**50 mm vacuum suction cup for robot grippers**

**Who and why**
- Our buyer builds vacuum grippers for a large vehicle maker and renegotiates prices every year. It lifts panels and flat components, and wants low purchase and replacement costs.

**Lifting**
- Hang 1.9 kg at -0.6 bar with a safety factor of four.
- Hold 92 N on dry, smooth work at -0.9 bar.
- Take up at least 5 mm of height difference and 5° of slant.
- No hard part may touch the work, even when the robot presses with 100 N.

**Fit**
- Stay within a 65 mm circle, also under full vacuum.
- At most 28 mm from the holder's face to the free sealing edge; at most 30 g complete.
- Screw into a female G1/4 port: 10 mm deep, 22 mm spot face, entry chamfer up to 14 mm across. Fitters tighten to 5 N·m with an open spanner.

**Use and service**
- Indoors, 5 to 50 °C, with traces of mineral oil and metal chips.
- Keep grit of 0.4 mm and larger out of the vacuum line.
- The part that wears against the work is replaced by hand, with at most 120 N of force; soapy water is allowed. Once dry, it must stay on under a 140 N pull.

**Volume and cost**
- 20,000 a year.
- Factory cost: at most 6 dollars complete, and 1.50 dollars for the replacement wearing part.

**Our shop**
- We have presses, machining centres, lathes, sheet-metal equipment, and plastics and rubber moulding. Regular suppliers cover castings, forgings, plating, heat treatment, springs, seals and filter media.

The designer's answer:

**How much circle the vacuum needs**

The hanging load sets the size. 1.9 kg × 9.81 × 4 is 74.6 N, and at 0.06 MPa that needs 1,243 mm², a circle 39.8 mm across. The 92 N case at 0.09 MPa needs only 1,022 mm². A 41 mm circle would give 1,320 mm², or 79 N at -0.6 bar, but its lip would let go earlier, at an estimated 64 to 73 N. I therefore let the vacuum reach out to 47 mm, which gives 1,735 mm², or 104 N. Outside that circle I want a smooth sealing lip 5.75 mm wide, so the free lip comes to 58.5 mm.

A flat cup would be lowest, but it has little travel to offer against the 5 mm asked. A bellows has plenty, but its folds add air to pump out and let the load sway. A single shallow bell with its roof 6 mm above the lip gives 6 mm of stroke. When it flattens, its sloping underside unrolls by about 1.6 mm a side, so it grows to about 62 mm across, inside the 65 mm circle.

The bell and lip do different work. The bell's wall springs the cup back, and the lip follows the surface. I therefore step the outside down where they meet: the lip is 1.1 mm thick at its root and about 0.6 mm at its edge, while the shoulder above the roof is 3.8 mm thick.

The rubber is a nitrile and PVC blend of 50 Shore A. Silicone stands more heat, but it tears more easily and suits oily sheet less well. I compression mould it, because a simple tool suits 20,000 a year and the 1.50 dollar spare.

**A roof that must not seal**

The stroke ends with the roof lying on the work. A smooth roof would close a ring round the central opening and cut the outer bell off from the vacuum. A small leak at the lip could then not be pumped away. Raised pads 1 mm high would keep air paths open, but they would cut the stroke to 5 mm and leave no slack.

I sink twelve radial channels instead, 2 mm wide. They are 1 mm deep in the roof and 0.7 mm deep at their outer ends, because the wall is thinner there. They run to 47 mm across, since the sloping wall also lies down on the work. Ribs on the mould core form them, and these draw out along the opening direction.

**A neck that holds, and still comes off**

Rubber bonded to metal would hold well, but each worn lip would scrap a good fitting. The cost aim for the spare rules that out. The rubber neck snaps over a metal spigot instead.

The spigot is a cone, 21 mm at the body and 15.5 mm at its straight end, with an 18.5 mm flange below. The neck's funnel is 20.3 mm at the mouth and 14.8 mm at the narrow end. The mouth takes the flange freely, and the rubber has to stretch over it only in the last 5.3 mm. The narrow end is 0.7 mm tight on the spigot and makes the air seal. A ledge in the rubber catches above the flange.

Under load the rubber would spread and slip off. A larger flange would resist this, but it would also raise the push needed to fit the cup. I put a stiff closed ring round the neck, with its lower face 0.5 mm above the flange. Its bore narrows from 25 mm below to 23 mm above, so a pull wedges the neck into it. If all 140 N wedged there without friction, the hoop tension would be 140 / (2π × 0.25) = 89 N. Over about 7.5 mm² that is 12 MPa, which is low for acetal: it yields at over 40 MPa even at 50 °C. The ring is injection moulded in a plain two-plate tool.

The rubber between the flange's pocket and the ring groove is 3.25 mm thick. Its 222 mm² carries 140 N at 0.63 MPa.

The spigot ends 2 mm above the roof, so the rubber reaches the work first.

**Seat, stud and strainer**

The fitting is one piece of aluminium 6061-T6, turned from bar and anodised. Its volume is about 4.7 cm³. In brass that would weigh 40 g, over the limit for the whole cup; in aluminium it is about 13 g. A die casting would still need its thread, seat and bores machined, so it saves little at this volume.

The stud is 9 mm long and leaves 1 mm at the bottom of the port. At 5 N·m, with a nut factor of 0.2, the clamp force is 5 / (0.2 × 0.01316) = 1,900 N. On the 82 mm² relief section that is 23 MPa. Torsion adds at most 18 MPa, so there is ample margin to the alloy's yield strength of about 240 MPa.

The 21.2 mm land fits the 22 mm spot face and is the hard stop. A loose sealing washer would add height and could be lost, so I set a bought 13 × 2 mm O-ring into the land. An end mill coming down beside the stud cannot reach under the thread crests. The groove therefore starts at 13.3 mm, just outside them, and ends at 18.1 mm. At 1.5 mm deep it squeezes the cord by a quarter. The ring's centreline, at 15.3 mm, lies outside the port's chamfer.

Two flats 22 mm apart are cut down the sides of the body. A wide holder leaves only 6 mm between itself and the rubber for the spanner, so it must be a thin one.

The strainer is a bought disc of woven stainless wire with 0.25 mm openings. It lies at the bottom of a bore in the stud, under a thin drawn sleeve. A snap ring would need a groove in a wall already cut by the thread. The sleeve is pressed in 0.06 mm tight, and its rim lands on a shoulder that keeps the punch's force off the mesh. The wire leaves 37 % of the 5 mm air hole open, about 7 mm². This is the narrowest point in the air path, and the price of stopping fine grit.

**Putting it together and changing the rubber**

The mesh drops into the stud, the sleeve is pressed in flush, and the O-ring is stretched over the covered thread. The empty neck is dented and worked through the support ring from its wide end. Then the wet spigot is pushed in until the flange snaps under the ledge. A worn cup is tilted and peeled off. The strainer is cleaned by blowing back through it. There are no cables or hoses on the cup; the vacuum comes through the holder.

**Check against the brief**

- **1.9 kg at -0.6 bar, factor four:** to be tested. With a 41 mm vacuum circle I would expect 64 to 73 N depending on grip, a factor of only 3.4 to 3.9. The 47 mm circle, with the same lip round it, lifts the lower guess to 64 × (47 / 41)² = 84 N and the upper to 96 N, a factor of 4.5 to 5.1. A sample must hold 74.6 N at -0.6 bar on slippery work.
- **92 N at -0.9 bar:** to be tested. I estimate 118 N on slippery work and 142 N on dry work with good grip.
- **Height difference:** met on level work, 6 mm. Together with 5° of slant I expect a miss, as the slant can use 5.1 mm at one side and leave only 0.9 mm. I must ask the buyer whether both occur at once; if so, the bell must be deeper.
- **5° of slant:** to be tested. From first touch to full contact, one side of the lip must give up to 58.5 × tan 5° = 5.1 mm, which takes most of the 6 mm stroke.
- **No hard contact under a 100 N press:** to be tested. I expect about 1.2 mm of the 2 mm gap to remain.
- **65 mm circle:** met, about 62 mm when flat.
- **28 mm height:** met, 23.5 mm.
- **30 g:** met, about 26 g.
- **G1/4 port and 5 N·m:** met, with a thin 22 mm spanner.
- **Environment:** nitrile, acetal, anodised aluminium and stainless steel suit the oil and temperature; the lip's wear is to be tested.
- **Grit of 0.4 mm:** met. The openings measure 0.35 mm corner to corner, though a thin sliver can pass end-on.
- **Push of 120 N by hand:** to be tested, estimated at 60 to 95 N wet. Peeling off the old cup and working the ring over the new neck need the same test.
- **140 N pull on the dry neck:** to be tested, estimated at 175 N. With oil in the joint it falls to about 138 N, so the neck must be dry before use. Traces of oil may still creep in later, and that case stays open: the flange or the neck's grip must grow a little, and the push be estimated again.
- **20,000 a year:** to be tested. The processes suit this volume, but the cup's moulding time and number of cavities are still to be settled.
- **6 dollars complete and 1.50 dollars for the spare:** not costed; both sums must be worked out before release. The snap-on rubber, the simple moulds and the bought mesh and O-ring help to keep costs down.

design.py (build123d, millimetres) builds the pieces and their assembly, and ends with product, the parts list, where each made piece names the folder of its shop programs. Its other words: bodies: what moves as one, the first standing still; joins: how the copies of a body hold; joints: a tree, each at 0 in the pose drawn; order: each copy with the way it comes from, and how far; show: about six seconds of the product at work; stands: false if it is held, hung or bolted down; mounted: what a wall, door or bench holds; flexes: a piece that bends as the hinge; part_of: the larger machine; carries: the load of its use; yearly: how many are made in a year; spec: the ratings, loads, sizes and flows of such a product; turn: leaves its place by turning; tools: tool points with their payload.

FILE: design.py
"""Universal vacuum cup, 50 mm, on a G1/4 male fitting with a mesh filter."""
from math import hypot, radians, tan

from build123d import *


# Rubber cup; heights from the lip
CUP_H = 17.5
LIP_D, LIP_EDGE, LIP_R = 58.5, 0.6, 0.3
STEP_FOOT_D, STEP_FOOT_Z = 49.6, 3.3  # where the thin lip leaves the bell
STEP_TOP_D, STEP_TOP_Z = 48.6, 4.8
STEP_R = 0.3  # blend at the step's foot
BEND_D, BEND_Z, BEND_R = 40, 8.1, 2  # hollow bend between the slope and the shoulder
SHOULDER_D = 38.5
COLLAR_D, COLLAR_TOP_D, COLLAR_H, COLLAR_R = 27.8, 27.5, 3.7, 0.2
LIP_LAND = 0.25  # sealing edge
KNEE_D, KNEE_Z, KNEE_R = 47, 2.7, 6  # underside, where the lip runs into the bell
ROOF_D, ROOF_Z, ROOF_R = 37, 6, 3  # the roof's cleats end the stroke on the work
# Radial channels part the underside into cleats, from the pocket out to the knee, so that the vacuum reaches the lip with the bell drawn flat.
CHANNELS, CHANNEL_W, CHANNEL_DEPTH, CHANNEL_R = 12, 2, 1, 0.5
CHANNEL_END_DEPTH = 0.7  # at the knee, where the wall is thinner; the lip beyond stays smooth
NECK_GRIP = 0.7  # the neck's funnel is moulded this much under the spigot at both ends; its narrow end is the sealing lip
NECK_ROOM = 0.3  # between ledge and flange, so that the ledge springs in before the body meets the collar
NECK_R = 0.5  # the neck's mouth and the pocket's rim
POCKET_R = 1  # corner between the ledge and the flange's pocket
TILT = 6  # degrees by which the bell follows a slanted face

# Support ring
RING_D, RING_H, RING_R = 28, 4, 0.5
# The bore is a cone: wide below, where the rubber carries the load, and narrow above, where a pull wedges the neck into it.
RING_BORE, RING_FOOT_BORE, RING_FOOT_R = 23, 25, 1
RING_DRAFT = 1  # degrees

# Fitting; heights from the seat
THREAD_D, THREAD_PITCH, THREAD_ROOT_D = 13.157, 1.337, 11.445  # ISO 228 G1/4 A
STUD_L, THREAD_L = 9, 6.5  # a pipe stud's length: just under five turns, for 3 to 5 N m
RELIEF_D = 11.4
BODY_D, BODY_H, FLATS = 28, 6, 22  # DIN 475 flats; under a wide holder they take a thin spanner, 6 mm at most
LAND_D, CONE_H = 21.2, 2.3
BREAK = 0.2  # the body's edge that bears on the rubber
# The O-ring's groove has one flat floor; no cutter reaches under the thread, so it lies just outside the crests
RECESS_BORE, RECESS_D = 13.3, 18.1
RECESS_DEPTH = 1.5  # the O-ring is squeezed by a quarter and fills 83% of the groove
SPIGOT_TOP_D, SPIGOT_D, SPIGOT_L, SPIGOT_R = 21, 15.5, 8.2, 0.4  # a cone that fills the neck's funnel and steadies it
SEAL_L = 1.5  # the spigot's straight end, on which the neck seals
FLANGE_D, FLANGE_T, FLANGE_R = 18.5, 1.3, 0.5  # lies just under the ring, and ends 2 above the roof, so that only rubber meets the work
NOSE_R = 0.7  # the flange's rounded nose slides down the funnel
HOLLOW_D, HOLLOW_DEPTH, HOLLOW_CHAMFER, DRILL_POINT = 12.5, 10, 0.5, 118  # lightens the spigot
AIR_D = 5  # air passage, through the stud and the sleeve's floor
MOUTH_D = 8  # counterbore for the sleeve's rim: its shoulder is the press stop, and keeps the force off the mesh

# Filter; heights from the stud's end
SLEEVE_RIM_D, SLEEVE_H = 7.5, 2.8
SLEEVE_T, SLEEVE_R = 0.38, 0.3  # strip, and the inside of both bends
FILTER_SEAT_D, SEAT_CHAMFER = 6.5, 0.3  # bored H7, with a lead-in that clears the rim's bend
SLEEVE_PRESS = 0.06  # the sleeve is sized this much over its seat
MESH_GAP, MESH_WIRE = 0.25, 0.16  # wire cloth to ISO 4783
MESH_D = 6.3

# O-ring, NBR of 70 Shore A, stretched 2% on the groove's inner wall
ORING_BORE, ORING_CORD = 13, 2

SEAT_Z = CUP_H + BODY_H
TOP_Z = SEAT_Z + STUD_L
SHOULDER_Z = CUP_H - COLLAR_H - RING_H
STROKE = ROOF_Z
FLEX_Z = (STEP_TOP_Z + ROOF_Z) / 2
LEDGE_Z = CUP_H - SPIGOT_L + NECK_ROOM
NECK_BORE, NECK_MOUTH = SPIGOT_D - NECK_GRIP, SPIGOT_TOP_D - NECK_GRIP
END_Z = -(BODY_H + SPIGOT_L + FLANGE_T)
THREAD_CHAMFER = (THREAD_D - RELIEF_D) / 2
HOLLOW_POINT = HOLLOW_D / 2 / tan(radians(DRILL_POINT / 2))
SLEEVE_D = FILTER_SEAT_D + SLEEVE_PRESS
MESH_T = 2 * MESH_WIRE
FILTER_DEPTH = SLEEVE_H + MESH_T
ON_FOOT, ON_HEAD = (Align.CENTER, Align.CENTER, Align.MIN), (Align.CENTER, Align.CENTER, Align.MAX)


def corners(sketch, *spots):
    """The corners of a half section at the given (radius, height)."""
    return [min(sketch.vertices(), key=lambda v: hypot(v.X - r, v.Y - z)) for r, z in spots]


def make_cup():
    """Lip, bell and neck in one moulding, as it leaves the mould; the origin is the middle of the lip."""
    step_foot, step_top = (STEP_FOOT_D / 2, STEP_FOOT_Z), (STEP_TOP_D / 2, STEP_TOP_Z)
    bend, knee, roof = (BEND_D / 2, BEND_Z), (KNEE_D / 2, KNEE_Z), (ROOF_D / 2, ROOF_Z)
    lip_top, collar_top, mouth = (LIP_D / 2, LIP_EDGE), (COLLAR_TOP_D / 2, CUP_H), (NECK_MOUTH / 2, CUP_H)
    groove_foot, groove_top = (RING_FOOT_BORE / 2, SHOULDER_Z), (RING_BORE / 2, SHOULDER_Z + RING_H)
    pocket_top, pocket_rim = (FLANGE_D / 2, LEDGE_Z), (FLANGE_D / 2, ROOF_Z)
    channel_bend, channel_end = (ROOF_D / 2, ROOF_Z + CHANNEL_DEPTH), (KNEE_D / 2, KNEE_Z + CHANNEL_END_DEPTH)
    # one channel: along the roof and down the bell's wall, with round corners
    with BuildPart() as channel:
        with BuildSketch(Plane.XZ) as side:
            Polygon((0, 0), (KNEE_D / 2, 0), channel_end, channel_bend, (0, ROOF_Z + CHANNEL_DEPTH), align=None)
            fillet(corners(side, channel_bend), ROOF_R)
        extrude(amount=CHANNEL_W / 2, both=True)
        fillet([edge for edge in channel.edges() if edge.center().X > CHANNEL_R and edge.center().Z > CHANNEL_R], CHANNEL_R)
    with BuildPart() as cup:
        with BuildSketch(Plane.XZ) as section:
            with BuildLine():
                # outside: lip, step, slope, shoulder, ring groove, collar
                Polyline((LIP_D / 2, 0), lip_top, step_foot, step_top, bend, (SHOULDER_D / 2, SHOULDER_Z), groove_foot, groove_top,
                         (COLLAR_D / 2, CUP_H - COLLAR_H), collar_top, mouth)
                # inside: funnel, ledge for the flange, pocket, roof, bell, sealing band
                Polyline(mouth, (NECK_BORE / 2, LEDGE_Z), pocket_top, pocket_rim, roof, knee, (LIP_D / 2 - LIP_LAND, 0), (LIP_D / 2, 0))
            make_face()
            fillet(corners(section, lip_top), LIP_R)
            fillet(corners(section, step_foot), STEP_R)
            fillet(corners(section, bend), BEND_R)
            fillet(corners(section, groove_foot), RING_FOOT_R)
            fillet(corners(section, groove_top), RING_R)
            fillet(corners(section, collar_top), COLLAR_R)
            fillet(corners(section, mouth, pocket_rim), NECK_R)
            fillet(corners(section, pocket_top), POCKET_R)
            fillet(corners(section, roof), ROOF_R)
            fillet(corners(section, knee), KNEE_R)
        revolve(axis=Axis.Z)
        # channels between the cleats
        with PolarLocations(0, CHANNELS):
            add(channel.part, mode=Mode.SUBTRACT)
    return cup.part


def make_support_ring():
    """The hoop that keeps the neck from stretching over the flange; its wide end stands on z = 0."""
    lean = RING_H * tan(radians(RING_DRAFT))
    foot, edges = (RING_FOOT_BORE / 2, 0), [(RING_D / 2, 0), (RING_D / 2 - lean, RING_H), (RING_BORE / 2, RING_H)]
    with BuildPart() as ring:
        with BuildSketch(Plane.XZ) as section:
            Polygon(foot, *edges, align=None)
            fillet(corners(section, *edges), RING_R)
            fillet(corners(section, foot), RING_FOOT_R)
        revolve(axis=Axis.Z)
    return ring.part


def make_fitting():
    """Stud, body and spigot in one turned piece; the origin is the middle of the seat."""
    with BuildPart() as fitting:
        # body with its conical top
        with BuildSketch(Plane.XZ) as body:
            Polygon((0, -BODY_H), (BODY_D / 2, -BODY_H), (BODY_D / 2, -CONE_H), (LAND_D / 2, 0), (0, 0), align=None)
            chamfer(corners(body, (BODY_D / 2, -BODY_H)), BREAK)
        revolve(axis=Axis.Z)
        # O-ring groove
        with BuildSketch():
            Circle(RECESS_D / 2)
            Circle(RECESS_BORE / 2, mode=Mode.SUBTRACT)
        extrude(amount=-RECESS_DEPTH, mode=Mode.SUBTRACT)
        # stud: relief and thread
        Cylinder(RELIEF_D / 2, STUD_L, align=ON_FOOT)
        with BuildSketch(Plane.XZ) as thread:
            with Locations((0, STUD_L)):
                Rectangle(THREAD_D / 2, THREAD_L, align=(Align.MIN, Align.MAX))
            chamfer(thread.vertices().group_by(Axis.X)[-1], THREAD_CHAMFER)
        revolve(axis=Axis.Z)
        # spigot and its flange
        with BuildSketch(Plane.XZ) as spigot:
            back = END_Z + FLANGE_T
            nose, crest, root = (FLANGE_D / 2, END_Z), (FLANGE_D / 2, back), (SPIGOT_TOP_D / 2, -BODY_H)
            Polygon((0, END_Z), nose, crest, (SPIGOT_D / 2, back), (SPIGOT_D / 2, back + SEAL_L), root, (0, -BODY_H), align=None)
            fillet(corners(spigot, nose), NOSE_R)
            fillet(corners(spigot, crest), FLANGE_R)
        revolve(axis=Axis.Z)
        fillet(min(fitting.edges().filter_by(GeomType.CIRCLE), key=lambda e: hypot(e.radius - root[0], e.arc_center.Z - root[1])), SPIGOT_R)
        # air passage, filter seat with its lead-in, and counterbore for the rim
        with Locations((0, 0, STUD_L)):
            CounterBoreHole(AIR_D / 2, MOUTH_D / 2, SLEEVE_T)
        with Locations((0, 0, STUD_L - SLEEVE_T)):
            Cylinder(FILTER_SEAT_D / 2, FILTER_DEPTH - SLEEVE_T, align=ON_HEAD, mode=Mode.SUBTRACT)
            Cone(FILTER_SEAT_D / 2, FILTER_SEAT_D / 2 + SEAT_CHAMFER, SEAT_CHAMFER, align=ON_HEAD, mode=Mode.SUBTRACT)
        # hollow in the spigot
        with Locations((0, 0, END_Z)):
            Cylinder(HOLLOW_D / 2, HOLLOW_DEPTH, align=ON_FOOT, mode=Mode.SUBTRACT)
            Cone(HOLLOW_D / 2 + HOLLOW_CHAMFER, HOLLOW_D / 2, HOLLOW_CHAMFER, align=ON_FOOT, mode=Mode.SUBTRACT)
        with Locations((0, 0, END_Z + HOLLOW_DEPTH)):
            Cone(HOLLOW_D / 2, 0, HOLLOW_POINT, align=ON_FOOT, mode=Mode.SUBTRACT)
        # spanner flats
        with Locations((0, FLATS / 2 + BODY_D / 2, 0), (0, -FLATS / 2 - BODY_D / 2, 0)):
            Box(BODY_D, BODY_D, BODY_H, align=ON_HEAD, mode=Mode.SUBTRACT)
    return fitting.part


def make_filter_sleeve():
    """A straight drawn cup with a flared rim and a pierced floor; its rounded foot leads it into the seat. The rim's top is z = 0."""
    wall, bore, floor = SLEEVE_D / 2, SLEEVE_D / 2 - SLEEVE_T, SLEEVE_T - SLEEVE_H
    with BuildPart() as sleeve:
        with BuildSketch(Plane.XZ) as section:
            Polygon((AIR_D / 2, -SLEEVE_H), (wall, -SLEEVE_H), (wall, -SLEEVE_T), (SLEEVE_RIM_D / 2, -SLEEVE_T),
                    (SLEEVE_RIM_D / 2, 0), (bore, 0), (bore, floor), (AIR_D / 2, floor), align=None)
            fillet(corners(section, (wall, -SLEEVE_T), (bore, floor)), SLEEVE_R)
            fillet(corners(section, (bore, 0), (wall, -SLEEVE_H)), SLEEVE_R + SLEEVE_T)
        revolve(axis=Axis.Z)
    return sleeve.part


def make_filter_mesh():
    """A disc of wire cloth on z = 0; the weave is drawn as a flat grid"""
    pitch = MESH_GAP + MESH_WIRE
    count = round(MESH_D / pitch)
    with BuildPart() as mesh:
        with BuildSketch():
            Circle(MESH_D / 2)
            with Locations(*[p for p in GridLocations(pitch, pitch, count, count) if p.position.length < MESH_D / 2 - pitch]):
                Rectangle(MESH_GAP, MESH_GAP, mode=Mode.SUBTRACT)
        extrude(amount=MESH_T)
    return mesh.part


def make_o_ring():
    """The face seal under the holder, unsqueezed; its middle plane is z = 0."""
    with BuildPart() as o_ring:
        Torus((ORING_BORE + ORING_CORD) / 2, ORING_CORD / 2)
    return o_ring.part


if __name__ == "__main__":
    assembly = Compound(children=[
        Location((0, 0, 0)) * make_cup(),  # Cup-1
        Location((0, 0, SHOULDER_Z)) * make_support_ring(),  # Support ring-1
        Location((0, 0, SEAT_Z)) * make_fitting(),  # Fitting-1
        Location((0, 0, SEAT_Z - RECESS_DEPTH + ORING_CORD / 2)) * make_o_ring(),  # O-ring-1
        Location((0, 0, TOP_Z - FILTER_DEPTH)) * make_filter_mesh(),  # Filter mesh-1
        Location((0, 0, TOP_Z)) * make_filter_sleeve(),  # Filter sleeve-1
    ])

# The cup has no drives, cables or boards: the gripper's ejector draws the air out through the stud.
VACUUM_BAR, HOLDING_N = -0.9, 92  # highest rated vacuum, and what the cup then holds
NECK_PROOF_N = 140  # the pull under which the dry neck stays on the spigot
PAYLOAD_KG = 1.9
PART_STROKE = 4  # at about -0.1 bar; from about -0.2 bar the cleats lie on the work, and the channels stay open
UP, DOWN = [0, 0, 1], [0, 0, -1]

product = {
    "name": "Universal vacuum suction cup, 50 mm, with G1/4 male fitting and mesh filter",
    "yearly": 20000,
    "part_of": "robot vacuum gripper",
    "pieces": {
        # the cup's compound is a nitrile and PVC blend of 50 Shore A
        "Cup": {"folder": "cup", "material": "rubber NBR", "finish": "black rubber"},
        "Support ring": {"folder": "support_ring", "material": "acetal (POM)", "finish": "#f5dc32 plastic"},
        "Fitting": {"folder": "fitting", "material": "aluminium 6061-T6", "finish": "black anodised",
                    "threads": [{"male": True, "d": THREAD_D, "pitch": THREAD_PITCH, "from": [0, 0, STUD_L - THREAD_L], "to": [0, 0, STUD_L]}]},
        "Filter sleeve": {"folder": "filter_sleeve", "material": "stainless steel 304", "finish": "stainless steel"},
        # a strainer for chips: it is cleaned by blowing back through it, and pushed out with its sleeve from the spigot's side
        "Filter mesh": {"bought": f"woven wire filter disc {MESH_D} mm, {MESH_GAP} mm openings", "material": "stainless steel 304",
                        "finish": "stainless steel", "grams": 0.03},
        "O-ring": {"bought": f"ORING {ORING_BORE}x{ORING_CORD}", "material": "rubber NBR", "finish": "black rubber"},
    },
    # Only the lip stays on the work; the cup's neck moves with the head, but a piece has one body
    "bodies": {"lip": ["Cup-1"], "head": ["Support ring-1", "Fitting-1", "O-ring-1", "Filter mesh-1", "Filter sleeve-1"]},
    "joins": [
        ["Filter sleeve-1", "Fitting-1", "press"],  # a flat punch drives its rim onto the shoulder; suction on a clogged mesh is 3 N
        ["O-ring-1", "Fitting-1", "press"],  # stretched onto the groove's inner wall
        ["Support ring-1", "Cup-1", "snap"],  # the empty neck is worked through it like a grommet, and the collar springs out above it
        ["Cup-1", "Fitting-1", "snap"],  # pushed in wet with 60 to 95 N; the flange catches under the ledge; the cup is tilted and peeled off to change it
    ],
    # No guide or pivot: the rubber bends and springs back. It tilts about any level axis, less the flatter it is drawn,
    # and its lip spreads and follows curved work
    "joints": [{"name": "bell", "type": "turn-slide", "on": "lip", "moves": "head", "at": [0, 0, FLEX_Z], "axis": DOWN, "about": [0, 1, 0],
                "range": {"slide": [0, STROKE], "turn": [-TILT, TILT]}, "flexes": "Cup-1"}],
    "order": [
        {"group": "fitting", "steps": [
            {"put": ["Fitting-1"]},
            {"put": ["Filter mesh-1"], "from": UP, "travel": 10},
            {"put": ["Filter sleeve-1"], "from": UP, "travel": 10},
            {"put": ["O-ring-1"], "from": UP, "travel": 15}]},
        {"put": ["Cup-1"]},
        {"put": ["Support ring-1"], "from": UP, "travel": 12},  # wide end first, one side at a time over the dented neck, not straight on
        {"put": ["@fitting"], "from": UP, "travel": 15}],
    "show": [
        {"move": {"bell.turn": TILT}, "seconds": 0.7},
        {"move": {"bell.turn": -TILT}, "seconds": 1.1},
        {"move": {"bell.turn": 0}, "seconds": 0.6},
        {"move": {"bell.slide": PART_STROKE}, "seconds": 1.5},
        {"move": {"bell.slide": STROKE}, "seconds": 0.9},
        {"move": {"bell.slide": 0}, "seconds": 1.2}],
    "stands": False,
    "mounted": ["Fitting-1"],  # screwed into the gripper, which moves it toward the work
    "carries": [{"on": ["Cup-1"], "newtons": HOLDING_N}],
    "tools": [{"on": "Cup-1", "at": [0, 0, 0], "payload_kg": PAYLOAD_KG}],
    "spec": {
        "size": [LIP_D, LIP_D, TOP_Z],
        "grams": 26,
        "mates": [["Fitting-1", "G1/4"]],
        "loads": [{"on": "Cup-1", "newtons": NECK_PROOF_N, "way": DOWN}],
        "flows": [{"of": "air", "bar": VACUUM_BAR, "in": [0, 0, ROOF_Z], "out": [0, 0, TOP_Z - 1], "bore": AIR_D}]},
}
